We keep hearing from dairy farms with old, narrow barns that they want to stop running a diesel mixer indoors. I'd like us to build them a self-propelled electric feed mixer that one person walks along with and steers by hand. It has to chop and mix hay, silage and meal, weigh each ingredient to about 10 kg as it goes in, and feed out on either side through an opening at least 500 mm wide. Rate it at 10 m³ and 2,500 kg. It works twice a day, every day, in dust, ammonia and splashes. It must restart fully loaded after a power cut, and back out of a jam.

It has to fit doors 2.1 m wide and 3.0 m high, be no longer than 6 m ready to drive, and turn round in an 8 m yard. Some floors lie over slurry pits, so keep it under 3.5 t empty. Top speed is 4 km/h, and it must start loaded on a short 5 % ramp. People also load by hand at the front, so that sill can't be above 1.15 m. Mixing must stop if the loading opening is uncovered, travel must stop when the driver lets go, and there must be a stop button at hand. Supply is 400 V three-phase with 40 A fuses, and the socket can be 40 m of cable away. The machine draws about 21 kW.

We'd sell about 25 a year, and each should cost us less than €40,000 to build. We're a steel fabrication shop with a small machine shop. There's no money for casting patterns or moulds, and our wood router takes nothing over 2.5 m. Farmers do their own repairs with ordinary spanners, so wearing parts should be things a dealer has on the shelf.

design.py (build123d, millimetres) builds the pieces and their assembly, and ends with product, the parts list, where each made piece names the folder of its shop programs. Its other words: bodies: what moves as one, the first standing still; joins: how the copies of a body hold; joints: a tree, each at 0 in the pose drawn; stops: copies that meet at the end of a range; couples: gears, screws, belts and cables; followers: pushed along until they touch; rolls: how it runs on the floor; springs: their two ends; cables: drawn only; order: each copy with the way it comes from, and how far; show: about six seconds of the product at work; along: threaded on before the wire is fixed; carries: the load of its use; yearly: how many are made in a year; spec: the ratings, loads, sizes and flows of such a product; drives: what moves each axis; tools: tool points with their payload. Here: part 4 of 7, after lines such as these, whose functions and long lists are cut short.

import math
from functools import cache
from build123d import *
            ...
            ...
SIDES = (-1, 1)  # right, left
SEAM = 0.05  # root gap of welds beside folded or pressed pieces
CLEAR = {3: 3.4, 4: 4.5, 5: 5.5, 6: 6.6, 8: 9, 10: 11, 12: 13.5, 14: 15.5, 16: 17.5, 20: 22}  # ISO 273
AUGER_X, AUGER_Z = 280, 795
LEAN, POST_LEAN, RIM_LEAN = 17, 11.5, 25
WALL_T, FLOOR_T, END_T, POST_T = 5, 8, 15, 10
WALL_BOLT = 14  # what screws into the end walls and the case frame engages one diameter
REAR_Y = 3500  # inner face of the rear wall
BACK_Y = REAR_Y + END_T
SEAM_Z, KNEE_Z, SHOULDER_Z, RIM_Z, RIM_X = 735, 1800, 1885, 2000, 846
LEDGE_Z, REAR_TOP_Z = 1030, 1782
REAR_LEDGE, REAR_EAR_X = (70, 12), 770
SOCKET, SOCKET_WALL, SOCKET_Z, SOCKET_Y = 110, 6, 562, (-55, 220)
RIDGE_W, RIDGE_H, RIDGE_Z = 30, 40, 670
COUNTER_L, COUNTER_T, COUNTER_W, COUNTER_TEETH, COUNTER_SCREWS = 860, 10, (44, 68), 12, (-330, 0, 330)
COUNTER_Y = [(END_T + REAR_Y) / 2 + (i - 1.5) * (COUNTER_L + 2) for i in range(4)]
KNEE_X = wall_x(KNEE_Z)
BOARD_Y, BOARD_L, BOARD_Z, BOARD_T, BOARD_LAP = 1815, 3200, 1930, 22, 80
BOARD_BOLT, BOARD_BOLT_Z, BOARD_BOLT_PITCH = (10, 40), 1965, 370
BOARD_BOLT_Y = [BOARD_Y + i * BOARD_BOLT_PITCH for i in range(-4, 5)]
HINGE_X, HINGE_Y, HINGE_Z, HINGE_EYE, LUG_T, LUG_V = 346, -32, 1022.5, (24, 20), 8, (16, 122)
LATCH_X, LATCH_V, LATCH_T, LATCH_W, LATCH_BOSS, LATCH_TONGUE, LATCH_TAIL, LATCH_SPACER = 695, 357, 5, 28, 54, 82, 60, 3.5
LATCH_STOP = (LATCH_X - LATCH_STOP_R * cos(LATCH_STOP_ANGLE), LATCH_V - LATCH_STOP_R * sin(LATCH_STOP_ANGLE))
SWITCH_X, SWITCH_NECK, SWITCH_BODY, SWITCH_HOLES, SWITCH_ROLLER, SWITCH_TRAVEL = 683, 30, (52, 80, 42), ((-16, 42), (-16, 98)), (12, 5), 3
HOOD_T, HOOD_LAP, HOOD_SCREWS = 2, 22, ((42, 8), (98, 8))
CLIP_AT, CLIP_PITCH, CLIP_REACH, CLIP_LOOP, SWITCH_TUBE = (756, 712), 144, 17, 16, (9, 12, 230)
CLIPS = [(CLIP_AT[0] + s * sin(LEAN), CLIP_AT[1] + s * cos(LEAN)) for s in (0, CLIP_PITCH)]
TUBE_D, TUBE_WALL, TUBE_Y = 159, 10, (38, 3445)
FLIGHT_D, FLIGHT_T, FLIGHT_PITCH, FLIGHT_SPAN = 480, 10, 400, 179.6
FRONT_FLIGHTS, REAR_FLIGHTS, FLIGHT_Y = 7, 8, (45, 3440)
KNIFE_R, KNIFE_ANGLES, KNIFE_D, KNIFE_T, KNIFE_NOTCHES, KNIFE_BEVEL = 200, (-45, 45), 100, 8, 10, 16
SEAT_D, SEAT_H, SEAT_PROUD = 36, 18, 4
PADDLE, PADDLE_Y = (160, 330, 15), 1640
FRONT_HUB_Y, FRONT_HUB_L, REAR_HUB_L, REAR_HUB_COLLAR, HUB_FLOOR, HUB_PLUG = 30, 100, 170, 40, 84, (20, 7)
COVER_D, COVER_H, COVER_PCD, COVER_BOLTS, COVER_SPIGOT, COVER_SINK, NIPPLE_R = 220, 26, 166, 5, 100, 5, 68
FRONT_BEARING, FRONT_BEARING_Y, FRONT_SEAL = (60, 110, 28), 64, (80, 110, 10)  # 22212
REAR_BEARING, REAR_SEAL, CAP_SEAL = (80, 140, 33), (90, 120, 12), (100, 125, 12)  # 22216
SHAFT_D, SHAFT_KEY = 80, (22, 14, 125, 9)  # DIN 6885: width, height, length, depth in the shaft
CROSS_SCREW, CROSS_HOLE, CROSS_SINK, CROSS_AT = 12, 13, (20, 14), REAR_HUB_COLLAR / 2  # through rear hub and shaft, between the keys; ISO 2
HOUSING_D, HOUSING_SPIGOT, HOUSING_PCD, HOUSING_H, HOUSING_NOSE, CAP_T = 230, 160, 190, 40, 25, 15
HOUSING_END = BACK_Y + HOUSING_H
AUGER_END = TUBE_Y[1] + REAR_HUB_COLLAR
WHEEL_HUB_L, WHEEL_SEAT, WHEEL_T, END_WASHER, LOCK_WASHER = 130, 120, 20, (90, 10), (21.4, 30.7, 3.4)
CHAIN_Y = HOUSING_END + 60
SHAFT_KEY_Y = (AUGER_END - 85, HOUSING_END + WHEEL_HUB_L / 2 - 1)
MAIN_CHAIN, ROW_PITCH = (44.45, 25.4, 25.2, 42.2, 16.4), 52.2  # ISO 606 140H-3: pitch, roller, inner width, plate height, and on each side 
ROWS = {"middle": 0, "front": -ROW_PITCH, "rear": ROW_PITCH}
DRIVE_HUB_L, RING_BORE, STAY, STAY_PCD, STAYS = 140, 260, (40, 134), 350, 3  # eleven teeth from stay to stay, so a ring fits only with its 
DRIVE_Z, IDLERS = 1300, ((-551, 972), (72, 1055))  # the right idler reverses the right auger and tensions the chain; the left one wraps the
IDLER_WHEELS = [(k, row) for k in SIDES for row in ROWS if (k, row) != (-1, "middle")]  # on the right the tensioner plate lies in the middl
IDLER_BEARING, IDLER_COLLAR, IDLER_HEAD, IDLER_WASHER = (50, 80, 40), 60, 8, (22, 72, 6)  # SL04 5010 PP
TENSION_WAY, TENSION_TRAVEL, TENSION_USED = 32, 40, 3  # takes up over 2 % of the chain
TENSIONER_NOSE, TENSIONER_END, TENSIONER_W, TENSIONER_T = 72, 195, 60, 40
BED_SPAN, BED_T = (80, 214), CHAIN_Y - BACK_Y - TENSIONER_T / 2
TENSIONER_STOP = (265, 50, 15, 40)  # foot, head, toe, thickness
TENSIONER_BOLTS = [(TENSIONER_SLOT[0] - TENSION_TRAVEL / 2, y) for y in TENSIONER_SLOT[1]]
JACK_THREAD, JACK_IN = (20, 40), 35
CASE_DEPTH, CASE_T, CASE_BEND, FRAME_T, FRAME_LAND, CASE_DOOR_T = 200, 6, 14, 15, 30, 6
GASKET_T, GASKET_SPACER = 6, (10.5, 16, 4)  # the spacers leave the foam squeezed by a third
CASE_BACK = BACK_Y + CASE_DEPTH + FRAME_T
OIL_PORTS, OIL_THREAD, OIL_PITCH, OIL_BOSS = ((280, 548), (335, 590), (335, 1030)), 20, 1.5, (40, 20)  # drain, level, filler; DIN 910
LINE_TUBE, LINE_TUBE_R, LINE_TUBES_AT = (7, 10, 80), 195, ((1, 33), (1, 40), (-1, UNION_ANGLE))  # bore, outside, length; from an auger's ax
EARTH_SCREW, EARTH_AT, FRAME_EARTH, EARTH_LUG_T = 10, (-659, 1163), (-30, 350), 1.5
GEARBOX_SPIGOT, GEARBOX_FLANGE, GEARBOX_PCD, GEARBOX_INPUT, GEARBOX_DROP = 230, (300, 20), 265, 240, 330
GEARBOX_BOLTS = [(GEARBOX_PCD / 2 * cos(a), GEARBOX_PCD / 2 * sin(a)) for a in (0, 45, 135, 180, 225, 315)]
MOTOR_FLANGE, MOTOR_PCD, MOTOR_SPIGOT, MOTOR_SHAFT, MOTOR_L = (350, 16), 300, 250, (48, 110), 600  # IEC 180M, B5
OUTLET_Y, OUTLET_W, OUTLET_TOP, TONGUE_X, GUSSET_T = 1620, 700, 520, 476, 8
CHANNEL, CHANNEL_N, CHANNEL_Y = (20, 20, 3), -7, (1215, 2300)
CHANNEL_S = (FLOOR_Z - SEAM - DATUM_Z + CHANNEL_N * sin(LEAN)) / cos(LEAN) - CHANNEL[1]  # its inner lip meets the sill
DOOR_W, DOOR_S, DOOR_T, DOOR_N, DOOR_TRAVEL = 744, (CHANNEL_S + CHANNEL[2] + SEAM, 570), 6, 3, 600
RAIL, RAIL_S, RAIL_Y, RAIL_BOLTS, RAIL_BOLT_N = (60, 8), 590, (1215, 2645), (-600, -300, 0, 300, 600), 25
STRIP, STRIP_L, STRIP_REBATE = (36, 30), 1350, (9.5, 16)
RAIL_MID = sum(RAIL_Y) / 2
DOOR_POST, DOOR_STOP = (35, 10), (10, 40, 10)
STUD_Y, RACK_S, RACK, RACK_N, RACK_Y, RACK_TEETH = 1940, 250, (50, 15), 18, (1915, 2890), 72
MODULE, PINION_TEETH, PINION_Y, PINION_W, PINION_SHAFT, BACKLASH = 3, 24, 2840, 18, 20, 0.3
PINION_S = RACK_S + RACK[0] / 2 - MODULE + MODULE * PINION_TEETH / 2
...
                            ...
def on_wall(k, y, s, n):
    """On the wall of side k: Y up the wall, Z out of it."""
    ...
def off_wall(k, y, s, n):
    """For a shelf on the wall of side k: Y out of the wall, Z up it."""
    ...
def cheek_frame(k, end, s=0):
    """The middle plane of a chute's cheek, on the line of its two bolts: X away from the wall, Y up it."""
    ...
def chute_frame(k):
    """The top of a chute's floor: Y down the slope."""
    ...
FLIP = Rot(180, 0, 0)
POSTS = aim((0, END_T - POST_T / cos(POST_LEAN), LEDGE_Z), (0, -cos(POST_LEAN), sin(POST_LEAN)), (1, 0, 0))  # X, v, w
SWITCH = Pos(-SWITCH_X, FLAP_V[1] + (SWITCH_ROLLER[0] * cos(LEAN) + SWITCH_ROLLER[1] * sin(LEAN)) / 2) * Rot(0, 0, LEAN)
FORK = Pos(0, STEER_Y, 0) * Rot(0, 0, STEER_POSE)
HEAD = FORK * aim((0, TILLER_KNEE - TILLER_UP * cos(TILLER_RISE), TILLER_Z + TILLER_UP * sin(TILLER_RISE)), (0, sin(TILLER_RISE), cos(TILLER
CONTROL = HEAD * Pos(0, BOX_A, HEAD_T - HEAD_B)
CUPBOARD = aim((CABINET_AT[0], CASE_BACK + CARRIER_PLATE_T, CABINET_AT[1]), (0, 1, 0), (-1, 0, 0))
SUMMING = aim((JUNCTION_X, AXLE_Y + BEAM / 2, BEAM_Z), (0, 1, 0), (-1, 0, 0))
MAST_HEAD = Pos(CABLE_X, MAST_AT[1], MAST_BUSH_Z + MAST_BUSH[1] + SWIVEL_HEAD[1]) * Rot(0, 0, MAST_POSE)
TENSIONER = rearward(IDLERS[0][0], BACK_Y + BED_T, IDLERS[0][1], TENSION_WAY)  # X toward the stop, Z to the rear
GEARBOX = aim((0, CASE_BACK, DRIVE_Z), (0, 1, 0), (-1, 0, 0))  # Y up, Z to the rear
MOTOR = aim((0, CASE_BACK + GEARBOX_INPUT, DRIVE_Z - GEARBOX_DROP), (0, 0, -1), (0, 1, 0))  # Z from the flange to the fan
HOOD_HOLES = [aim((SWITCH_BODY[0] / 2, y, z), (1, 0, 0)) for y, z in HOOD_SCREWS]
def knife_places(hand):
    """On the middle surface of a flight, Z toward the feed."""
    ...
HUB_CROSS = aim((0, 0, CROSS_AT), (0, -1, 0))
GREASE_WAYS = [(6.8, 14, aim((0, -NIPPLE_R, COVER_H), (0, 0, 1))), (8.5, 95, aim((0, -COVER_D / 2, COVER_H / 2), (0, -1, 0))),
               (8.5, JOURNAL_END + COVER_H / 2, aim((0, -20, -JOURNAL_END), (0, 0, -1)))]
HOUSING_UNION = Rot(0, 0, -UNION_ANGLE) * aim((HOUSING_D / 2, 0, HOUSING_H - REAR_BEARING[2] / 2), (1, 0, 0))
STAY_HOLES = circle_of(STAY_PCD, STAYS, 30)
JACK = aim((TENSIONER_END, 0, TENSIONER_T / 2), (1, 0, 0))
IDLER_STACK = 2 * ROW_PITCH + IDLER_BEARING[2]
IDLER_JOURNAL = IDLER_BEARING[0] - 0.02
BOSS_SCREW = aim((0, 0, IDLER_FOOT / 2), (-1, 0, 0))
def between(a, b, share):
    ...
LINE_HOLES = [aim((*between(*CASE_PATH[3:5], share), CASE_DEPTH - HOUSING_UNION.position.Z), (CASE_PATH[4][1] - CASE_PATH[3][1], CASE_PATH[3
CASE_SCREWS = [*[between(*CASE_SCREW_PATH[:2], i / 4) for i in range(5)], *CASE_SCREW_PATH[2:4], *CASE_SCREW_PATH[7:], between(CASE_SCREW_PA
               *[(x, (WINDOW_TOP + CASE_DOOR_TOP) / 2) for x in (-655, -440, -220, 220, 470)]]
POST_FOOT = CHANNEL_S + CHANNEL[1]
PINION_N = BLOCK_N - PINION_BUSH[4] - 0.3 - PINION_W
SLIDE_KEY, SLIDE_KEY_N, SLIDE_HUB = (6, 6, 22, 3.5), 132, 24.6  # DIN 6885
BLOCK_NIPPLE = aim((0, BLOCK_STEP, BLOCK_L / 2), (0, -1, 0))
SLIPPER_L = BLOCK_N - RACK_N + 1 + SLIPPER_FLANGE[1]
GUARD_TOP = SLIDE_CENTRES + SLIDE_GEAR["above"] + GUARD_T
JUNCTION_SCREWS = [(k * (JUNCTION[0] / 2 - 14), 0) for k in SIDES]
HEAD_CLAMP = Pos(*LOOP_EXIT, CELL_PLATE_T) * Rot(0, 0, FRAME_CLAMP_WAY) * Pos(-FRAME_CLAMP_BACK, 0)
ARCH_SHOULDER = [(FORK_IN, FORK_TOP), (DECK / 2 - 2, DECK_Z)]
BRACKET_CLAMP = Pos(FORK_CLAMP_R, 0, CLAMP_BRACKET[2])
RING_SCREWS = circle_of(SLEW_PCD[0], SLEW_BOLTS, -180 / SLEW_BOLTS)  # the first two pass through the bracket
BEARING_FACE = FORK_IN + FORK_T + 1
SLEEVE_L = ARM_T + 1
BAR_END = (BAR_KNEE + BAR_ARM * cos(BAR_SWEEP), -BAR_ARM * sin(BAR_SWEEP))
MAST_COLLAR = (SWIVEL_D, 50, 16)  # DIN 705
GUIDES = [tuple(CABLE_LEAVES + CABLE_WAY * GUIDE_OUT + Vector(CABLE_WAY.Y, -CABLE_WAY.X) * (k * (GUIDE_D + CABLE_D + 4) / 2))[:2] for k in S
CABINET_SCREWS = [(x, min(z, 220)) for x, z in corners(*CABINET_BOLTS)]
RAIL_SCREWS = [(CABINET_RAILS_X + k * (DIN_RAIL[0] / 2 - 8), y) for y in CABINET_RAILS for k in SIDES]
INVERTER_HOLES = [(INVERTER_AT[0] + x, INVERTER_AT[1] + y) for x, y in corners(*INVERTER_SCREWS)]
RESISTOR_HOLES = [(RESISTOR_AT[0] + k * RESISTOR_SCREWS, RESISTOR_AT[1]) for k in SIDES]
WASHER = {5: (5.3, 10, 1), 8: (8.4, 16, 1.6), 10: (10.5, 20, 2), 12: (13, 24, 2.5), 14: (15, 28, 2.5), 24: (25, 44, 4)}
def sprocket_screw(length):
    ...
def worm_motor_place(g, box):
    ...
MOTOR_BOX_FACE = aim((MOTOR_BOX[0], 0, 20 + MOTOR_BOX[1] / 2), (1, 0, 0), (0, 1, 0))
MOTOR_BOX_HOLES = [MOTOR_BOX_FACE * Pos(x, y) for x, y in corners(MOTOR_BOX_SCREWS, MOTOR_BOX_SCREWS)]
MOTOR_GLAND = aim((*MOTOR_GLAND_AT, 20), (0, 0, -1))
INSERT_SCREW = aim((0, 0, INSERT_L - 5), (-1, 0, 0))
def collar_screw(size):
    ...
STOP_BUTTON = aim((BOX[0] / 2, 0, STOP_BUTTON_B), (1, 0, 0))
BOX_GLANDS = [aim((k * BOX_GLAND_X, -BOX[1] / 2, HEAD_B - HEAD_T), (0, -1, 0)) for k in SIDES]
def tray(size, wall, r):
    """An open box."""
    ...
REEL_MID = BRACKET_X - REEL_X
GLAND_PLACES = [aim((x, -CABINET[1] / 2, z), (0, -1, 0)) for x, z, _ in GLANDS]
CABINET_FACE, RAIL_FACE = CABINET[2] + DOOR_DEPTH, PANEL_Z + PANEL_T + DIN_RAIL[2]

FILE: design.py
def isolator_handle():
    """The holes in its wing take padlocks."""
    with BuildPart() as part:
        revolve(half_section([(0, 6), (28, 6), (28, 16, 3), (0, 16)]), Axis.Z)
        extrude(rounded(14, 54, 5, plane=Plane.XY.offset(12)), 26)
        holes(8, [aim((0, y, 26), (1, 0, 0)) for y in (-14, 0, 14)])
    return part.part


def auger_inverter():
    """The terminals lie on the two shoulders; the heat sink's ears are screwed to the panel."""
    (w, h, depth), (ear, t) = INVERTER, INVERTER_EAR
    with BuildPart() as part:
        extrude(outline(mirrored([(h / 2 + ear, 0), (h / 2 + ear, t), (h / 2, t), (h / 2, 0.7 * depth), (0.3 * h, 0.7 * depth), (0.3 * h, depth)]), Plane.YZ), w / 2, both=True)
        with Locations((0, 0, 40)), GridLocations(12, 0, 13, 1):
            Box(8, h, 56, mode=Mode.SUBTRACT)
        extrude(rounded(70, 100, 4, plane=Plane.XY.offset(depth)), -2, mode=Mode.SUBTRACT)
        holes(CLEAR[5], corners(*INVERTER_SCREWS))
    return part.part

def braking_resistor():
    """Lies flat on the panel, which spreads its heat."""
    (w, h, depth), (ear, t) = RESISTOR, RESISTOR_EAR
    with BuildPart() as part:
        Box(w, h, depth, align=UP)
        Box(w + 2 * ear, h, t, align=UP)
        holes(CLEAR[5], [(k * RESISTOR_SCREWS, 0) for k in SIDES])
    return part.part


SWITCHGEAR = {  # what it is; width, height, depth; grams; rail and places along it
    "Main contactor": ("contactor 400 V 40 A, coil 24 V, mirror contacts", (55, 115, 125), 1000, 0, (32,)),
    "Motor breaker": ("motor circuit breaker 400 V 40 A", (55, 140, 140), 1100, 0, (92,)),
    "Power supply": ("power supply 400 V to 24 V 5 A", (40, 125, 115), 650, 0, (152,)),
    "Travel inverter": ("inverter 400 V 2.2 kW with safe torque off, brake chopper and brake output", (100, 140, 150), 1600, 1, (60,)),
    "Slide starter": ("reversing starter 400 V 2.4 A with overload and safe stop input 24 V", (22.5, 100, 115), 220, 1, (132, 162)),
    "Main isolator": ("main switch 400 V 63 A with door shaft, overload trip set to 36 A and type B residual current trip", (72, 90, 75), 500, 2, (ISOLATOR_X,)),
    "Branch breaker": ("three-pole miniature circuit breaker 400 V C 16 A", (54, 90, 75), 350, 2, (103,)),
    "Safety relay": ("configurable safety relay 24 V, four two-channel inputs, four outputs, monitored reset", (45, 100, 115), 300, 2, (154,)),
    "Terminal row": ("double-deck terminal blocks 4 mm2 with earth terminals 16 mm2", (170, 60, 50), 600, 3, (90,)),
}
DISPLAY_UP = DISPLAY_Z - CABINET_CARRIER_TOP - DISPLAY_POST[2]
DISPLAY_SCREW = aim((0, 0, -30), (0, 1, 0))
SCREEN = (DISPLAY[0] - 60, DISPLAY[1] - 75, 4, (0, DISPLAY_UP + 8), Plane.XZ.offset(DISPLAY[2] / 2))


def display_case():
    w, h, depth = DISPLAY
    face, under = Plane.XZ.offset(depth / 2), DISPLAY_UP - h / 2
    with BuildPart() as part:
        extrude(rounded(w, h, 25, (0, DISPLAY_UP), Plane.XZ), depth / 2, both=True)
        extrude(rounded(w - 6, h - 6, 22, (0, DISPLAY_UP), face), 3)
        extrude(rounded(w - 22, h - 22, 14, (0, DISPLAY_UP), face), 3, mode=Mode.SUBTRACT)
        extrude(rounded(*SCREEN), -3, mode=Mode.SUBTRACT)
        with BuildSketch(face):
            with Locations((0, under + 28)), GridLocations(DISPLAY_KEYS[1], 0, DISPLAY_KEYS[0], 1):
                Circle(DISPLAY_KEYS[2] / 2)
        extrude(amount=2)
        extrude(outline(mirrored([(36, -HOLDER_L, 6), (44, -40, 40), (32, -5, 30), (48, under + 2)]), Plane.XZ), HOLDER_T / 2, both=True)
        extrude(outline(mirrored([(16, 10, 12), (28, under - 10, 6)]), Plane.XZ), HOLDER_T / 2, both=True, mode=Mode.SUBTRACT)
        bores(DISPLAY_POST[0] + 0.2, HOLDER_L, [(0, 0, 0)])
        bores(8, HOLDER_T / 2, [DISPLAY_SCREW * Pos(0, 0, HOLDER_T / 2)])
    return part.part


def display_screen():
    with BuildPart() as part:
        extrude(rounded(*SCREEN), -3)
    return part.part


BOARD_SEAT = 9
JUNCTION_HOLES = [aim((x, y, 30), (x, 0, 0)) for x, y in corners(JUNCTION[0] / 2, SUM_TERMINALS[1])]


def junction_box():
    with BuildPart() as part:
        tray(JUNCTION, 3, 6)
        with Locations(*corners(*SUM_BOARD_HOLES)):
            Cylinder(3.5, BOARD_SEAT, align=UP)
        bores(3, 7, [(x, y, BOARD_SEAT) for x, y in corners(*SUM_BOARD_HOLES)])
        holes(CLEAR[5], JUNCTION_SCREWS)
        bores(12, 3, JUNCTION_HOLES)
    return part.part


def junction_lid():
    # the box's own seal and captive lid screws are left out
    with BuildPart() as part:
        extrude(rounded(*JUNCTION[:2], 6), 4)
        extrude(rounded(JUNCTION[0] - 6, JUNCTION[1] - 6, 3), -5)
    return part.part


# ================================================================ where each copy stands; pairs are listed right, then left
def facing(k, y, t):
    """For a plate across the machine on side k, centred on y."""
    return aim((0, y + k * t / 2, 0), (0, -k, 0), (k, 0, 0))


def both(place):
    return [p for k in SIDES for p in (lambda found: found if isinstance(found, list) else [found])(place(k))]


def lifted(places, z, flip=False):
    return [p * Pos(0, 0, z) * (FLIP if flip else Location()) for p in places]


def spots(frame, points, z=0):
    return [frame * Pos(x, y, z) for x, y in points]


def outward(k, x, y, z):
    return aim((k * x, y, z), (k, 0, 0), (0, 1, 0))


AUGER = {k: rearward(k * AUGER_X, 0, AUGER_Z, phase) for k, phase in zip(SIDES, AUGER_PHASES)}
DRIVE = rearward(0, 0, DRIVE_Z, DRIVE_PHASE)
SPROCKET_AXES = [*AUGER.values(), DRIVE]
BED = TENSIONER * Pos(TENSION_USED, 0, 0)
IDLER = {k: rearward(x, CHAIN_Y, z, phase) for k, (x, z), phase in zip(SIDES, IDLERS, IDLER_PHASES)}
IDLER_PLACES = [IDLER[k] * Pos(0, 0, ROWS[row]) for k, row in IDLER_WHEELS]
IDLER_SEATS = lifted(IDLER_PLACES, -IDLER_BEARING[2] / 2)
BOSS = rearward(IDLERS[1][0], BACK_Y, IDLERS[1][1], 90)
COVER = {k: across(0) * Pos(k * AUGER_X, AUGER_Z) for k in SIDES}
HOUSING = {k: rearward(k * AUGER_X, BACK_Y, AUGER_Z) for k in SIDES}
FRONT_ROW = {k: [AUGER[k] * Pos(0, 0, FLIGHT_Y[0] + (i + 0.5) * FLIGHT_PITCH / 2) * Rot(0, 0, 180 * i) for i in range(FRONT_FLIGHTS)] for k in SIDES}
REAR_ROW = {k: [AUGER[k] * Pos(0, 0, FLIGHT_Y[1] - (i + 0.5) * FLIGHT_PITCH / 2) * Rot(0, 0, 180 * i) * FLIP for i in range(REAR_FLIGHTS)] for k in SIDES}
KNIVES = both(lambda k: [f * p * Pos(0, 0, FLIGHT_T / 2 + SEAT_PROUD) for hand, row in ((k, FRONT_ROW[k]), (-k, REAR_ROW[k])) for f in row for p in knife_places(hand)])
CHEEK_BOLTS = both(lambda k: [cheek_frame(k, end, s) * (FLIP if k * end > 0 else Location()) for end in SIDES for s in CHEEK_HOLES])
PINION = {k: on_wall(k, PINION_Y, PINION_S, 0) for k in SIDES}
SLIDE_DRIVE = {k: on_wall(k, PINION_Y, SLIDE_GEAR_S, SLIDE_GEAR_N) * Rot(0, 90 - 90 * k, 0) for k in SIDES}
SLIDE_WHEELS = [both(lambda k: PINION[k] * Pos(0, i * SLIDE_CENTRES, SLIDE_CHAIN_N) * Rot(0, 0, 180 * i - 90)) for i in (0, 1)]
REAR_AXLE = [outward(k, AXLE_HALF + PLATE_T, AXLE_Y, REAR_TYRE[0] / 2) for k in SIDES]
CELLS = [Pos(0, FRONT_CELL_Y, CELL_Z) * Rot(0, 0, 90), *[Pos(k * REAR_CELL[0], REAR_CELL[1], CELL_Z) * Rot(0, 0, -90) for k in SIDES]]
HEAD_PLATE = Pos(0, STEER_Y, FRAME_TOP)
BRACKET_SEAT = FORK * Rot(0, 0, FORK_CLAMP_WAY) * Pos(0, 0, FRAME_TOP - SLEW_STEP)
FRAME_CLAMP, FORK_CLAMP = HEAD_PLATE * HEAD_CLAMP, BRACKET_SEAT * BRACKET_CLAMP
TRAVEL_DRIVE = FORK * aim((0, *TRAVEL_SHAFT), (1, 0, 0), (0, 1, 0))
WHEEL_WAY, PINION_WAY = [(0, cos(phase), sin(phase)) for phase in TRAVEL_PHASES]
FRONT_WHEEL = FORK * aim((0, 0, FRONT_AXLE_Z), (1, 0, 0), WHEEL_WAY)
TRAVEL_SPROCKET = FORK * aim((TRAVEL_CHAIN_X, *TRAVEL_SHAFT), (-1, 0, 0), PINION_WAY)
AXLE_BEARINGS = [FORK * outward(k, FORK_IN + FORK_T, 0, FRONT_AXLE_Z) for k in SIDES]
TILT_PIVOTS = [FORK * outward(k, FORK_IN, *TILT_AXIS) for k in SIDES]
SENSOR_SEAT = TILT_PIVOTS[1] * Rot(0, 0, SENSOR_ANGLE) * FLIP
ROD = FORK * Pos(ROD_X, 0, ROD_Z)
ROD_COLLARS = [ROD * across(y) for y in (ROD_LUG_Y[0] - ROD_LUG_T, ROD_LUG_Y[1] + ROD_TRAVEL + ROD_COLLAR[2])]
SWIVEL = FORK * Pos(0, SWIVEL_Y, 0)
HINGES = [outward(k, HINGE_X, HINGE_Y, HINGE_Z) * FLIP for k in SIDES]
LATCHES = [POSTS * Pos(k * LATCH_X, LATCH_V, 0) * Rot(0, 0, 90 + 90 * k) for k in SIDES]
CLIP_PLACES = [POSTS * Pos(-x, v, 0) * Rot(0, 0, LEAN) for x, v in CLIPS]
SWITCH_CONDUIT = CLIP_PLACES[0] * aim((CLIP_REACH, (CLIP_PITCH - SWITCH_TUBE[2]) / 2, CLIP_LOOP / 2), (0, 1, 0))
MAST_RING = Pos(CABLE_X, MAST_AT[1], MAST_BUSH_Z - MAST_COLLAR[2] - 0.3) * Rot(0, 0, 180)
SHEAVE = MAST_HEAD * along(0) * Pos(-SHEAVE_R, SHEAVE_Z)
GUIDE_PLACES = spots(MAST_HEAD * along(0), GUIDES)
REEL = aim((BRACKET_X, REEL_Y, REEL_Z), (-1, 0, 0), (0, 1, 0))
SCALE_POST = Pos(*DISPLAY_AT, CABINET_CARRIER_TOP)
CASE_FACE = CASE_BACK + GASKET_SPACER[2] + CASE_DOOR_T
OIL_BOSSES = [rearward(x, CASE_FACE, z) for x, z in OIL_PORTS]
EARTH_POINTS = [rearward(EARTH_AT[0], CASE_BACK, EARTH_AT[1]), aim((-AXLE_HALF, AXLE_Y - FRAME_EARTH[0], FRAME_EARTH[1]), (1, 0, 0), (0, 1, 0))]  # trough, frame
JACK_SEAT = FORK * across(JACK_BAR_AT[0]) * Pos(0, JACK_BAR_AT[1])
GREASE = rearward(GREASE_AT[0], BACK_Y, GREASE_AT[1])

PLACES = {
    "Front wall": [across(END_T)], "Rear wall": [across(BACK_Y)],
    **{name: [Location()] for name in ("Right wall", "Left wall", "Right floor", "Left floor")},
    "Outlet gusset": both(lambda k: [facing(k, OUTLET_Y + end * (OUTLET_W / 2 + SEAM + GUSSET_T / 2), GUSSET_T) for end in SIDES]),
    "Ridge bar": [Pos(0, 0, RIDGE_Z)],
    "Counter knife": [Pos(0, y, RIDGE_Z + RIDGE_H) for y in COUNTER_Y],
    "Counter knife screw": [Pos(0, y + d, RIDGE_Z + RIDGE_H + COUNTER_T) for y in COUNTER_Y for d in COUNTER_SCREWS],
    "Front ledge": [Pos(0, 0, LEDGE_Z - END_T)], "Rear ledge": [Pos(0, REAR_Y + REAR_LEDGE[0] / 2 - 10, REAR_TOP_Z)],
    "Right post": [POSTS], "Left post": [POSTS],
    "Lifting eye": both(lambda k: aim((k * KNEE_X, REAR_Y - 75 + 65 * k, KNEE_Z + 15), (0, 0, 1), (0, -k, 0))),
    "Drawbar socket": [rearward(0, SOCKET_Y[0], SOCKET_Z)], "Bulkhead": [across(SOCKET_Y[1] + 10)],
    "Front pad": [Pos(0, FRONT_CELL_Y, PAD_Z)], "Pad bulkhead": [facing(1, FRONT_CELL_Y + end * (PAD_L / 2 - 15), POST_T) for end in SIDES],
    "Rear pad": both(lambda k: Pos(k * REAR_CELL[0], REAR_CELL[1], PAD_Z) * Rot(0, 0, -90 * k)),
    "Pad gusset": both(lambda k: [facing(k, REAR_CELL[1] + end * (PAD_L / 2 - 12), GUSSET_T) for end in SIDES]),
    "Board half": both(lambda k: [aim((k * (RIM_X + BOARD_T / 2) - end * BOARD_T / 2, BOARD_Y, BOARD_Z), (end, 0, 0), (0, end, 0)) for end in SIDES]),
    "Board bolt": both(lambda k: [outward(k, RIM_X + BOARD_T, y, BOARD_BOLT_Z) for y in BOARD_BOLT_Y]),
    "Board nut": both(lambda k: [outward(k, RIM_X - WALL_T, y, BOARD_BOLT_Z) * FLIP for y in BOARD_BOLT_Y]),
    # flap
    "Flap": [POSTS], "Hinge lug": both(lambda k: POSTS * along(k * HINGE_X)),
    "Hinge eye": lifted(HINGES, -LUG_T / 2 - 0.5, True), "Hinge bolt": lifted(HINGES, -LUG_T / 2 - 0.5 - HINGE_EYE[1], True), "Hinge nut": lifted(HINGES, LUG_T / 2 + 0.3),
    "Latch spacer": LATCHES, "Latch": lifted(LATCHES, LATCH_SPACER), "Latch spring washer": lifted(LATCHES, LATCH_SPACER + LATCH_T),
    "Latch bolt": lifted(LATCHES, LATCH_SPACER + LATCH_T + 0.5), "Latch nut": lifted(LATCHES, -POST_T, True),
    "Latch stop": both(lambda k: POSTS * Pos(k * LATCH_STOP[0], LATCH_STOP[1])),
    "Flap switch": [POSTS * SWITCH], "Switch plunger": [POSTS * SWITCH], "Flap switch screw": spots(POSTS * SWITCH, SWITCH_HOLES, SWITCH_BODY[2] - 6),
    "Switch hood": [POSTS * SWITCH], "Hood screw": lifted([POSTS * SWITCH * p for p in HOOD_HOLES], HOOD_T),
    "Switch conduit": [SWITCH_CONDUIT], "Cable clip": CLIP_PLACES, "Clip screw": lifted(CLIP_PLACES, 2),
    # augers
    "Auger tube": lifted(AUGER.values(), TUBE_Y[0]), "Front hub": lifted(AUGER.values(), FRONT_HUB_Y), "Rear hub": lifted(AUGER.values(), AUGER_END, True),
    "Right hand flight": REAR_ROW[-1] + FRONT_ROW[1], "Left hand flight": FRONT_ROW[-1] + REAR_ROW[1],
    "Knife seat": KNIVES, "Knife": KNIVES, "Knife screw": lifted(KNIVES, KNIFE_T), "Knife nut": lifted(KNIVES, -SEAT_H, True),
    "Paddle": both(lambda k: [AUGER[k] * aim((0, end * (TUBE_D / 2), PADDLE_Y), (-end, 0, 0), (0, 0, 1)) for end in SIDES]),
    "Hub cross screw": [p * HUB_CROSS * Pos(0, 0, TUBE_D / 2 - CROSS_SINK[1]) for p in lifted(AUGER.values(), AUGER_END, True)],
    "Front bearing inner": lifted(AUGER.values(), FRONT_BEARING_Y), "Front bearing outer": lifted(AUGER.values(), FRONT_BEARING_Y),
    # the lips of the front and rear seals face the feed, and let spent grease out
    "Front seal": lifted(AUGER.values(), FRONT_HUB_Y + 2 + FRONT_SEAL[2], True), "Hub plug": lifted(AUGER.values(), FRONT_HUB_Y + HUB_FLOOR + 2),
    "Journal cover": list(COVER.values()), "Cover bolt": both(lambda k: spots(COVER[k], circle_of(COVER_PCD, COVER_BOLTS, 90), COVER_H - COVER_SINK)),
    "Grease nipple": both(lambda k: [COVER[k] * GREASE_WAYS[0][2], PINION[k] * Pos(0, 0, BLOCK_N) * BLOCK_NIPPLE]),
    "Grease plug": both(lambda k: COVER[k] * GREASE_WAYS[1][2] * Pos(0, 0, -1)),
    "Drive shaft": list(AUGER.values()),
    "Shaft key": [axis * Rot(0, 0, a) * Pos(SHAFT_D / 2 - SHAFT_KEY[3], 0, y) for axis, rows in zip(SPROCKET_AXES, (SHAFT_KEY_Y, SHAFT_KEY_Y, SHAFT_KEY_Y[1:])) for y in rows for a in (0, 180)],
    "Bearing housing": list(HOUSING.values()), "Rear seal": lifted(HOUSING.values(), 4 - HOUSING_NOSE + REAR_SEAL[2], True),
    "Rear bearing inner": lifted(HOUSING.values(), HOUSING_H - REAR_BEARING[2]), "Rear bearing outer": lifted(HOUSING.values(), HOUSING_H - REAR_BEARING[2]),
    "Cap seal": lifted(HOUSING.values(), HOUSING_H + CAP_T - CAP_SEAL[2] - 1), "Grease union": both(lambda k: HOUSING[k] * HOUSING_UNION),
    "Bearing cap": lifted(HOUSING.values(), HOUSING_H), "Housing bolt": both(lambda k: spots(HOUSING[k], circle_of(HOUSING_PCD, 6), HOUSING_H + CAP_T)),
    # chain drive
    "Sprocket hub": lifted(AUGER.values(), HOUSING_END), "Auger sprocket": lifted(AUGER.values(), CHAIN_Y),
    "Ring stay": both(lambda k: spots(AUGER[k], STAY_HOLES, CHAIN_Y)), "Auger ring": both(lambda k: [AUGER[k] * Pos(0, 0, CHAIN_Y + end * ROW_PITCH) for end in SIDES]),
    "Drive hub": lifted([DRIVE], CHAIN_Y), "Drive sprocket": [DRIVE * Pos(0, 0, CHAIN_Y + row) for row in ROWS.values()],
    "End washer": (END_FACES := [*lifted(AUGER.values(), HOUSING_END + WHEEL_HUB_L), *lifted([DRIVE], CHAIN_Y - DRIVE_HUB_L / 2, True)]),
    "Idler washer": (IDLER_FACES := lifted([IDLER[-1]], IDLER_STACK / 2)),
    "End lock washer": (END_SEATS := lifted(END_FACES, END_WASHER[1]) + lifted(IDLER_FACES, IDLER_WASHER[2])), "End bolt": lifted(END_SEATS, LOCK_WASHER[2]),
    "Tensioner bed": lifted([BED], -BED_T), "Tensioner stop": [BED * Pos(BED_SPAN[1], 0, -BED_T) * across(0)], "Tensioner plate": [TENSIONER],
    "Clamp washer": (CLAMPS := spots(BED, TENSIONER_BOLTS, TENSIONER_T)), "Tensioner bolt": lifted(CLAMPS, WASHER[WALL_BOLT][2]),
    "Tensioner rod": lifted([TENSIONER * JACK], -JACK_IN, True),
    "Tensioner nut": [BED * aim((BED_SPAN[1] + TENSIONER_STOP[1] * (k > 0), 0, TENSIONER_T / 2), (k, 0, 0), (0, 1, 0)) for k in SIDES],
    "Idler pin": lifted([IDLER[-1]], -IDLER_STACK / 2), "Idler sprocket": IDLER_PLACES,
    "Idler boss": [BOSS], "Idler axle": [BOSS], "Idler set screw": [BOSS * BOSS_SCREW * Pos(0, 0, IDLER_JOURNAL / 2 + 12)],
    "Idler spacer": both(lambda k: [IDLER[k] * turn * Pos(0, 0, IDLER_BEARING[2] / 2) for turn in (FLIP, Location())]),
    "Idler bearing inner": IDLER_SEATS, "Idler bearing outer": IDLER_SEATS, "Main chain": [across(CHAIN_Y)],
    "Line tube": [HOUSING[k] * Rot(0, 0, -angle) * aim((LINE_TUBE_R, 0, LINE_TUBE[1] / 2), (1, 0, 0)) for k, angle in LINE_TUBES_AT],
    "Line grommet": [across(BACK_Y + CASE_DEPTH) * p * FLIP for p in LINE_HOLES],
    "Left case rim": [across(BACK_Y + CASE_DEPTH)], "Right case rim": [across(BACK_Y + CASE_DEPTH)], "Case frame": [across(CASE_BACK)],
    "Case gasket": [across(CASE_BACK + GASKET_T)], "Gasket spacer": [rearward(x, CASE_BACK, z) for x, z in CASE_SCREWS],
    "Case door": [across(CASE_FACE)], "Case screw": [rearward(x, CASE_FACE, z) for x, z in CASE_SCREWS],
    "Oil boss": OIL_BOSSES, "Oil plug": lifted(OIL_BOSSES[:2], OIL_BOSS[1]), "Breather plug": lifted(OIL_BOSSES[2:], OIL_BOSS[1]),
    "Earth lug": EARTH_POINTS, "Earth screw": lifted(EARTH_POINTS, EARTH_LUG_T),
    "Main gearbox": [GEARBOX], "Gearbox output": lifted([DRIVE], CASE_BACK), "Gearbox input": [MOTOR], "Gearbox bolt": spots(GEARBOX, GEARBOX_BOLTS, GEARBOX_FLANGE[1]),
    "Slip coupling": [MOTOR], "Main motor": [MOTOR], "Main rotor": [MOTOR],
    "Motor bolt": lifted(spots(MOTOR, circle_of(MOTOR_PCD, 4, 45)), -MOTOR_FLANGE[1], True), "Motor nut": spots(MOTOR, circle_of(MOTOR_PCD, 4, 45), MOTOR_FLANGE[1]),
    # slides and chutes
    "Slide door": both(lambda k: on_wall(k, OUTLET_Y, 0, DOOR_N)), "Door stud": both(lambda k: on_wall(k, STUD_Y, RACK_S, DOOR_N + DOOR_T)),
    "Rack": both(lambda k: on_wall(k, STUD_Y, RACK_S, RACK_N + RACK[1] / 2) * Rot(0, 90 - 90 * k, 0)), "Rack nut": both(lambda k: on_wall(k, STUD_Y, RACK_S, RACK_N + RACK[1])),
    "Door channel": both(lambda k: aim(wall_point(k, sum(CHANNEL_Y) / 2, CHANNEL_S, CHANNEL_N + CHANNEL[0] / 2), (0, -k, 0), wall_out(k))),
    "Door rail": (RAILS := both(lambda k: off_wall(k, RAIL_MID, RAIL_S, 0))), "Guide strip": RAILS,
    "Rail bolt": [rail * Pos(x, RAIL_BOLT_N, RAIL[1]) for rail in RAILS for x in RAIL_BOLTS],
    "Rail nut": [rail * Pos(x, RAIL_BOLT_N, -STRIP[1]) * FLIP for rail in RAILS for x in RAIL_BOLTS],
    "Door post": both(lambda k: on_wall(k, OUTLET_Y - (DOOR_W + DOOR_POST[1]) / 2, POST_FOOT, 0)),
    "Door stop": both(lambda k: on_wall(k, OUTLET_Y + (DOOR_W + DOOR_STOP[0]) / 2 + DOOR_TRAVEL, 130, 0)),
    "Pinion": both(lambda k: PINION[k] * Pos(0, 0, PINION_N) * Rot(0, 0, -90)), "Pinion block": lifted(PINION.values(), BLOCK_N),
    "Pinion bush": both(lambda k: [PINION[k] * Pos(0, 0, BLOCK_N), PINION[k] * Pos(0, 0, BLOCK_N + BLOCK_L) * FLIP]),
    "Pinion key": [p * Pos(PINION_SHAFT / 2 - SLIDE_KEY[3], 0, SLIDE_KEY_N - SLIDE_CHAIN_N) for p in SLIDE_WHEELS[0]],
    "Pinion sprocket": SLIDE_WHEELS[0], "Slide sprocket": SLIDE_WHEELS[1],
    "Sprocket set screw": [p * sprocket_screw(SLIDE_HUB) * Pos(0, 0, PINION_SHAFT / 2 + 8) for row in SLIDE_WHEELS for p in row],
    "Slide chain": lifted(PINION.values(), SLIDE_CHAIN_N),
    "Rack slipper": (SLIPPERS := both(lambda k: on_wall(k, PINION_Y, SLIPPER_S, BLOCK_N - SLIPPER_L))),
    "Slipper bolt": lifted(SLIPPERS, SLIPPER_L + BLOCK_TAIL),
    "Drive shelf": (SHELVES := both(lambda k: off_wall(k, PINION_Y, SHELF_S, 0))),
    "Block screw": [shelf * Pos(0, BLOCK_N + z, SHELF_T) for shelf in SHELVES for z in BLOCK_SCREWS],
    "Shelf bolt": [shelf * Pos(x, SLIDE_GEAR_N + n) * FLIP for shelf in SHELVES for x, n in corners(*SLIDE_GEAR["feet"])],
    "Slide gearbox": list(SLIDE_DRIVE.values()), "Slide output": lifted(SLIDE_WHEELS[1], SLIDE_GEAR_N - SLIDE_CHAIN_N),
    "Slide motor": (SLIDE_MOTORS := both(lambda k: SLIDE_DRIVE[k] * worm_motor_place(SLIDE_GEAR, (0, -1, 0)))), "Slide rotor": SLIDE_MOTORS,
    "Chain guard": list(PINION.values()),
    "Guard screw": both(lambda k: [off_wall(k, PINION_Y + end * SLIDE_GEAR["feet"][0], PINION_S + GUARD_TOP, SLIDE_GEAR_N + SLIDE_GEAR["feet"][1]) for end in SIDES]),
    "Cheek lug": both(lambda k: [cheek_frame(k, end, s) * Pos(0, 0, -k * end * (CHEEK_T + LUG_T) / 2) * Rot(0, 0, turn) for end in SIDES for s, turn in zip(CHEEK_HOLES, (-90, 180))]),
    "Chute cheek": both(lambda k: [cheek_frame(k, end) for end in SIDES]), "Chute floor": both(chute_frame),
    "Cheek bolt": lifted(CHEEK_BOLTS, CHEEK_T / 2 + LUG_T), "Cheek nut": lifted(CHEEK_BOLTS, -CHEEK_T / 2, True),
    "Chute mat": both(chute_frame), "Mat strip": both(lambda k: chute_frame(k) * Pos(0, MAT_SCREW_AT, MAT_T)),
    "Mat screw": both(lambda k: [chute_frame(k) * Pos(x, MAT_SCREW_AT, MAT_T + MAT_STRIP[1]) for x in MAT_SCREWS]),
    "Mat nut": both(lambda k: [chute_frame(k) * Pos(x, MAT_SCREW_AT, -CHUTE_T) * FLIP for x in MAT_SCREWS]),

    "Conduit": both(lambda k: off_wall(k, CONDUIT_Y, CONDUIT_S[0], CONDUIT[0] / 2)),
    "Conduit bush": both(lambda k: [off_wall(k, CONDUIT_Y, s, CONDUIT[0] / 2) * turn for s, turn in zip(CONDUIT_S, (FLIP, Location()))]),
    # frame and rear wheels
    "Duct bush": [rearward(0, y, FRAME_TOP + DUCT[1] / 2) * turn for y, turn in zip(DUCT_Y, (FLIP, Location()))],
    "Frame rail": both(lambda k: aim((k * FRAME_FRONT[0], FRAME_FRONT[1], BEAM_Z), (k * sin(FRAME_SPREAD), cos(FRAME_SPREAD), 0), (k * cos(FRAME_SPREAD), -sin(FRAME_SPREAD), 0))),
    "Front cross member": [outward(1, 0, CROSS_Y[0], FRAME_TOP - CROSS[0] / 2)], "Middle cross member": [outward(1, 0, CROSS_Y[1], FRAME_TOP - CROSS[0] / 2)],
    "Rear cross beam": [outward(1, 0, AXLE_Y, BEAM_Z)], "Axle beam": [outward(1, 0, AXLE_Y, REAR_TYRE[0] / 2)],
    "Cable duct": [rearward(0, DUCT_Y[0], FRAME_TOP + DUCT[1] / 2)], "Head plate": [HEAD_PLATE],
    "Steering stop": both(lambda k: Pos(0, STEER_Y, FRAME_TOP) * Rot(0, 0, k * STEER_STOP_ANGLE) * Pos(0, STEER_STOP_R)),
    "Drop plate": both(lambda k: aim((k * AXLE_HALF, AXLE_Y, 0), (k, 0, 0), (0, k, 0))), "Axle web": both(lambda k: along(k * WEB_X)),
    "Cell pad": lifted(CELLS[1:], -CELL_PLATE_T), "Load cell": CELLS,
    "Cell lock washer": (CELL_SEATS := [cell * Pos(x, 0, CELL[2]) for cell in CELLS for x in CELL_HOLES]), "Cell bolt": lifted(CELL_SEATS, LOCK_WASHER[2]),
    "Cell mount": lifted(CELLS, CELL[2] + CELL_BOSS[1]), "Load sleeve": (LOAD_SEATS := lifted(CELLS, CELL_RELIEF - BUFFER_T)), "Load buffer": LOAD_SEATS,
    "Load washer": lifted(LOAD_SEATS, -LOAD_WASHER[2]), "Load bolt": lifted(LOAD_SEATS, -LOAD_WASHER[2], True),
    "Stub axle": REAR_AXLE, "Wheel hub": REAR_AXLE, "Hub seal": lifted(REAR_AXLE, HUB_Z[0] + 1),
    "Inner cone": lifted(REAR_AXLE, TAPER_Z[0]), "Inner cup": lifted(REAR_AXLE, TAPER_Z[0]), "Outer cone": lifted(REAR_AXLE, TAPER_Z[1]), "Outer cup": lifted(REAR_AXLE, TAPER_Z[1]),
    "Axle washer": lifted(REAR_AXLE, TAPER_Z[1] + OUTER_TAPER[2]), "Axle nut": lifted(REAR_AXLE, TAPER_Z[1] + OUTER_TAPER[2] + WASHER[24][2]), "Hub cap": lifted(REAR_AXLE, HUB_Z[1]),
    "Rear rim": lifted(REAR_AXLE, WHEEL_OUT), "Rear tyre": lifted(REAR_AXLE, WHEEL_OUT),
    "Wheel bolt": [p for axle in REAR_AXLE for p in spots(axle, circle_of(WHEEL_PCD, WHEEL_BOLTS), HUB_FLANGE[2] + DISC_T)],
    "Junction box": [SUMMING], "Junction lid": lifted([SUMMING], JUNCTION[2]), "Junction gland": [SUMMING * p for p in JUNCTION_HOLES],
    "Junction seal": spots(SUMMING, JUNCTION_SCREWS, 3), "Junction screw": spots(SUMMING, JUNCTION_SCREWS, 3 + WASHER[5][2]),
    "Summing board": lifted([SUMMING], BOARD_SEAT), "Summing board screw": spots(SUMMING, corners(*SUM_BOARD_HOLES), BOARD_SEAT + SUM_BOARD[2]),
    # fork
    "Fork plate": [FORK * along(-FORK_IN - FORK_T), FORK * along(FORK_IN)], "Fork arch": [FORK * across(-ARCH_Y), FORK * across(ARCH_Y + ARCH_T)],
    "Fork web": both(lambda k: FORK * aim((k * between(*ARCH_SHOULDER, 0.5)[0], 0, between(*ARCH_SHOULDER, 0.5)[1]), (k * (DECK_Z - FORK_TOP), 0, FORK_IN - ARCH_SHOULDER[1][0]), (k * (ARCH_SHOULDER[1][0] - FORK_IN), 0, DECK_Z - FORK_TOP))),
    "Fork deck": [FORK * Pos(0, 0, DECK_Z)], "Gearbox plate": [GEAR_SEAT := FORK * Pos(0, TRAVEL_SHAFT[0], TRAVEL_SHAFT[1] + TRAVEL_GEAR["above"])],
    "Slewing inner": [FORK * Pos(0, 0, DECK_Z + DECK_T)], "Slewing outer": [Pos(0, STEER_Y, DECK_Z + DECK_T)],
    "Clamp bracket": [BRACKET_SEAT], "Bracket screw": spots(BRACKET_SEAT, RING_SCREWS[:2], CLAMP_BRACKET[2]),
    "Cable clamp": [FRAME_CLAMP, FORK_CLAMP], "Cable clamp screw": [p for clamp in (FRAME_CLAMP, FORK_CLAMP) for p in spots(clamp, CLAMP_SCREWS, CLAMP[2] + CLAMP_COVER)],
    "Cable tray": lifted([HEAD_PLATE], CELL_PLATE_T), "Tray washer": (TRAY_SEATS := spots(HEAD_PLATE, TRAY_SCREWS, CELL_PLATE_T + TRAY_T)), "Tray screw": lifted(TRAY_SEATS, WASHER[8][2]),
    "Deck screw": spots(BRACKET_SEAT, RING_SCREWS[2:]), "Slewing bolt": spots(Pos(0, STEER_Y), circle_of(SLEW_PCD[1], SLEW_BOLTS, 22.5), FRAME_TOP + CELL_PLATE_T),
    "Front axle": [FRONT_WHEEL], "Axle key": [FRONT_WHEEL * Pos(AXLE_SEAT / 2 - AXLE_KEY[3], 0, AXLE_KEY_X)], "Front rim": [FRONT_WHEEL], "Front tyre": [FRONT_WHEEL],
    "Wheel sprocket": lifted([FRONT_WHEEL], TRAVEL_CHAIN_X, True), "Short spacer": lifted([FRONT_WHEEL], -BEARING_FACE), "Long spacer": lifted([FRONT_WHEEL], FRONT_TYRE[1] / 2),
    "Flange housing": AXLE_BEARINGS, "Flange insert": AXLE_BEARINGS,
    "Insert set screw": [p * INSERT_SCREW * Pos(0, 0, FRONT_AXLE[0] / 2 + 8) for p in AXLE_BEARINGS],
    "Flange bolt": [p for bearing in AXLE_BEARINGS for p in spots(bearing, corners(FLANGE_BEARING[1] / 2, FLANGE_BEARING[1] / 2), FLANGE_BEARING[2])],
    "Travel gearbox": [TRAVEL_DRIVE], "Travel motor": [TRAVEL_MOTOR := TRAVEL_DRIVE * worm_motor_place(TRAVEL_GEAR, (0, 0, -1))], "Travel rotor": [TRAVEL_MOTOR],
    "Travel output": lifted([TRAVEL_SPROCKET], TRAVEL_CHAIN_X), "Travel sprocket": [TRAVEL_SPROCKET],
    "Travel set screw": [TRAVEL_SPROCKET * sprocket_screw(TRAVEL_HUB) * Pos(0, 0, TRAVEL_GEAR["shaft"] / 2 + 12)],
    "Travel gearbox bolt": spots(GEAR_SEAT, corners(*TRAVEL_GEAR["feet"][::-1]), GEAR_PLATE_T), "Travel chain": [FORK * along(TRAVEL_CHAIN_X)],
    "Jack bar": [JACK_SEAT], "Jack nut": spots(JACK_SEAT, [(JACK_X, 0)], JACK_BAR[1]),
    "Jack screw": spots(JACK_SEAT, [(JACK_X, 0)], JACK_BAR_AT[0] - TRAVEL_SHAFT[0] + TRAVEL_GEAR["half"] + JACK_SCREW[1]),
    "Wheel guard": [FORK], "Deck grommet": lifted([FORK], DECK_Z + DECK_T, True), "Cable tie": [FORK * across(TIE_AT[0]) * Pos(-FORK_IN - FORK_T, TIE_AT[1])],
    "Motor box lid": [TRAVEL_MOTOR * MOTOR_BOX_FACE], "Motor box screw": lifted([TRAVEL_MOTOR * p for p in MOTOR_BOX_HOLES], MOTOR_BOX_LID), "Motor gland": [TRAVEL_MOTOR * MOTOR_GLAND],
    "Bearing stop": both(lambda k: [FORK * outward(k, FORK_IN + FORK_T, *at) for at in BEARING_STOPS]),
    "Sensor pad": [SENSOR_SEAT], "Tiller sensor": lifted([SENSOR_SEAT], SENSOR_PAD[2]), "Sensor screw": spots(SENSOR_SEAT, SENSOR_HOLES, SENSOR_PAD[2] + SENSOR[2]),
    "Arch grommet": [FORK * aim((-ARCH_HOLE[0], k * (ARCH_Y + ARCH_T), ARCH_HOLE[1]), (0, -k, 0)) for k in SIDES],
    # tiller
    "Tiller bush": [FORK * rearward(0, TILLER_START, TILLER_Z)],
    "Stop pin": [*[FORK * outward(k, FORK_IN, TILT_AXIS[0] + TILT_STOP_R * cos(TILT_STOP_ANGLE), TILT_AXIS[1] + TILT_STOP_R * sin(TILT_STOP_ANGLE)) * FLIP for k in SIDES],
                 *[SWIVEL * Rot(0, 0, k * SWIVEL_STOP_ANGLE) * Pos(0, -SWIVEL_STOP_R, CARRIER_TOP + INDEX_T) for k in SIDES]],
    "Spring pin": [FORK * outward(k, ARM_OUT - ARM_T, *pin) for pin in SPRING_PINS for k in SIDES],
    "Tiller spring": both(lambda k: FORK * aim((k * SPRING_X, *SPRING_PINS[0]), (0, *(b - a for a, b in zip(*SPRING_PINS))), (1, 0, 0))),
    "Carrier arm": [FORK * along(-ARM_OUT), FORK * along(ARM_OUT - ARM_T)], "Tiller carrier": [FORK],
    "Pivot sleeve": lifted(TILT_PIVOTS, 0, True), "Pivot bolt": lifted(TILT_PIVOTS, FORK_T + WASHER[12][2]),
    "Pivot washer": lifted(TILT_PIVOTS, -SLEEVE_L, True) + lifted(TILT_PIVOTS, FORK_T), "Pivot nut": lifted(TILT_PIVOTS, -SLEEVE_L - WASHER[12][2], True),
    "Index disc": lifted([SWIVEL], CARRIER_TOP), "Tiller tube": [FORK * Pos(0, 0, TILLER_Z)], "Swivel pin": lifted([SWIVEL], TILLER_Z + TILLER / 2, True),
    "Swivel washer": lifted([SWIVEL], CARRIER_TOP - CARRIER_T - 0.1, True), "Swivel nut": lifted([SWIVEL], CARRIER_TOP - CARRIER_T - 0.1 - SWIVEL_WASHER[2], True),
    "Index pawl": [ROD], "Pawl guide": [ROD * across(y) for y in PAWL_GUIDE_Y], "Rod lug": [ROD * across(y) for y in ROD_LUG_Y], "Index rod": [ROD], "Rod collar": ROD_COLLARS,
    "Collar screw": [p * collar_screw(ROD_COLLAR) * Pos(0, 0, ROD_D / 2 + 5) for p in ROD_COLLARS], "Rod spring": [ROD * across(ROD_TIP)],
    "Rod knob": [ROD * aim((0, ROD_KNEE - (ROD_UP - 12) * cos(ROD_RISE), (ROD_UP - 12) * sin(ROD_RISE)), (0, -cos(ROD_RISE), sin(ROD_RISE)))],
    "Tiller head": [HEAD], "Handlebar": [HEAD * Pos(0, *BAR_AT)],
    "Hand grip": both(lambda k: HEAD * Pos(0, *BAR_AT) * aim((k * BAR_END[0], BAR_END[1], 0), (k * cos(BAR_SWEEP), -sin(BAR_SWEEP), 0)) * Pos(0, 0, 4 - GRIP[1])),
    "Control box": [CONTROL], "Control lid": lifted([CONTROL], BOX[2]), "Lid screw": spots(CONTROL, corners(*BOX_LID_SCREWS), BOX[2] + LID_SCREW_SEAT),
    "Box seal": spots(CONTROL, corners(*BOX_SCREWS), BOX_WALL), "Box screw": spots(CONTROL, corners(*BOX_SCREWS), BOX_WALL + WASHER[5][2]), "Box nut": lifted(spots(CONTROL, corners(*BOX_SCREWS)), -HEAD_T, True),
    "Stop collar": [CONTROL * STOP_BUTTON], "Stop mushroom": [CONTROL * STOP_BUTTON],
    "Selector switch": spots(CONTROL, KNOBS[1:2], BOX[2] + BOX_LID), "Jog switch": spots(CONTROL, KNOBS[2:4], BOX[2] + BOX_LID), "Reset button": spots(CONTROL, KNOBS[4:], BOX[2] + BOX_LID),
    "Speed knob": spots(CONTROL, KNOBS[:1], BOX[2] + BOX_LID), "Box gland": [CONTROL * p for p in BOX_GLANDS],
    # mast, reel, cabinet and display
    "Reel bracket": [along(BRACKET_X)], "Bracket gusset": [Pos(BRACKET_X, BACK_Y, BRACKET_Z[1] - 80)],
    "Mast": [Pos(*MAST_AT, MAST_Z[0])], "Mast bolt": [outward(1, MAST_AT[0] + MAST / 2, MAST_AT[1], z) for z in MAST_BOLT_Z],
    "Mast arm": [across(MAST_AT[1])], "Mast bush": [Pos(CABLE_X, MAST_AT[1], MAST_BUSH_Z)], "Mast swivel": [MAST_HEAD],
    "Mast collar": [MAST_RING], "Mast collar screw": [MAST_RING * collar_screw(MAST_COLLAR) * Pos(0, 0, SWIVEL_D / 2 + 10)],
    "Sheave plate": [MAST_HEAD * along(-SHEAVE_GAP / 2 - SHEAVE_PLATE_T), MAST_HEAD * along(SHEAVE_GAP / 2)],
    "Sheave": [SHEAVE], "Sheave sleeve": lifted([SHEAVE], -SHEAVE_GAP / 2), "Cable guide": lifted(GUIDE_PLACES, -SHEAVE_GAP / 2),
    "Sheave bolt": lifted([SHEAVE], SHEAVE_GAP / 2 + SHEAVE_PLATE_T), "Sheave nut": lifted([SHEAVE], -SHEAVE_GAP / 2 - SHEAVE_PLATE_T, True),
    "Guide bolt": lifted(GUIDE_PLACES, SHEAVE_GAP / 2 + SHEAVE_PLATE_T), "Guide nut": lifted(GUIDE_PLACES, -SHEAVE_GAP / 2 - SHEAVE_PLATE_T, True),
    "Reel housing": [REEL], "Reel drum": lifted([REEL], REEL_MID), "Cable coil": lifted([REEL], REEL_MID),
    "Reel bolt": lifted(spots(REEL, circle_of(REEL_PCD, 4, 45)), -BRACKET_T, True),
    "Cabinet carrier": [Pos(CABINET_AT[0], 0, 0)], "Cabinet": [CUPBOARD], "Cabinet door": lifted([CUPBOARD], CABINET_FACE, True),
    "Cabinet seal": spots(CUPBOARD, CABINET_SCREWS, CABINET_WALL), "Cabinet screw": spots(CUPBOARD, CABINET_SCREWS, CABINET_WALL + WASHER[8][2]),
    "Switch panel": lifted([CUPBOARD], PANEL_Z), "Panel screw": spots(CUPBOARD, corners(*PANEL_BOLTS), PANEL_Z + PANEL_T),
    "Top hat rail": spots(CUPBOARD, [(CABINET_RAILS_X, y) for y in CABINET_RAILS], PANEL_Z + PANEL_T), "Top hat screw": spots(CUPBOARD, RAIL_SCREWS, PANEL_Z + PANEL_T + 1),
    **{name: spots(CUPBOARD, [(x, CABINET_RAILS[rail]) for x in row], RAIL_FACE) for name, (*_, rail, row) in SWITCHGEAR.items()},
    "Auger inverter": spots(CUPBOARD, [INVERTER_AT], PANEL_Z + PANEL_T), "Inverter screw": spots(CUPBOARD, INVERTER_HOLES, PANEL_Z + PANEL_T + INVERTER_EAR[1]),
    "Braking resistor": spots(CUPBOARD, [RESISTOR_AT], PANEL_Z + PANEL_T), "Resistor screw": spots(CUPBOARD, RESISTOR_HOLES, PANEL_Z + PANEL_T + RESISTOR_EAR[1]),
    **{name: spots(CUPBOARD, [(ISOLATOR_X, CABINET_RAILS[2])], CABINET_FACE) for name in ("Isolator plate", "Isolator handle")},
    "Filter fan": [CUPBOARD * Pos(VENT_AT[0], -VENT_AT[1], CABINET_FACE)], "Outlet filter": [CUPBOARD * Pos(*VENT_AT, CABINET_FACE)],
    "Power gland": [CUPBOARD * p for p in GLAND_PLACES[:2]], "Control gland": [CUPBOARD * p for p in GLAND_PLACES[2:]],
    "Display post": [SCALE_POST], "Display": lifted([SCALE_POST], DISPLAY_POST[2]), "Display screen": lifted([SCALE_POST], DISPLAY_POST[2]),
    "Display screw": [SCALE_POST * Pos(0, 0, DISPLAY_POST[2]) * DISPLAY_SCREW * Pos(0, 0, DISPLAY_POST[0] / 2 + 12)],
    "Grease distributor": [GREASE], "Distributor screw": spots(GREASE, [(0, k * GREASE_SCREWS) for k in SIDES], GREASE_BLOCK[2]),
}
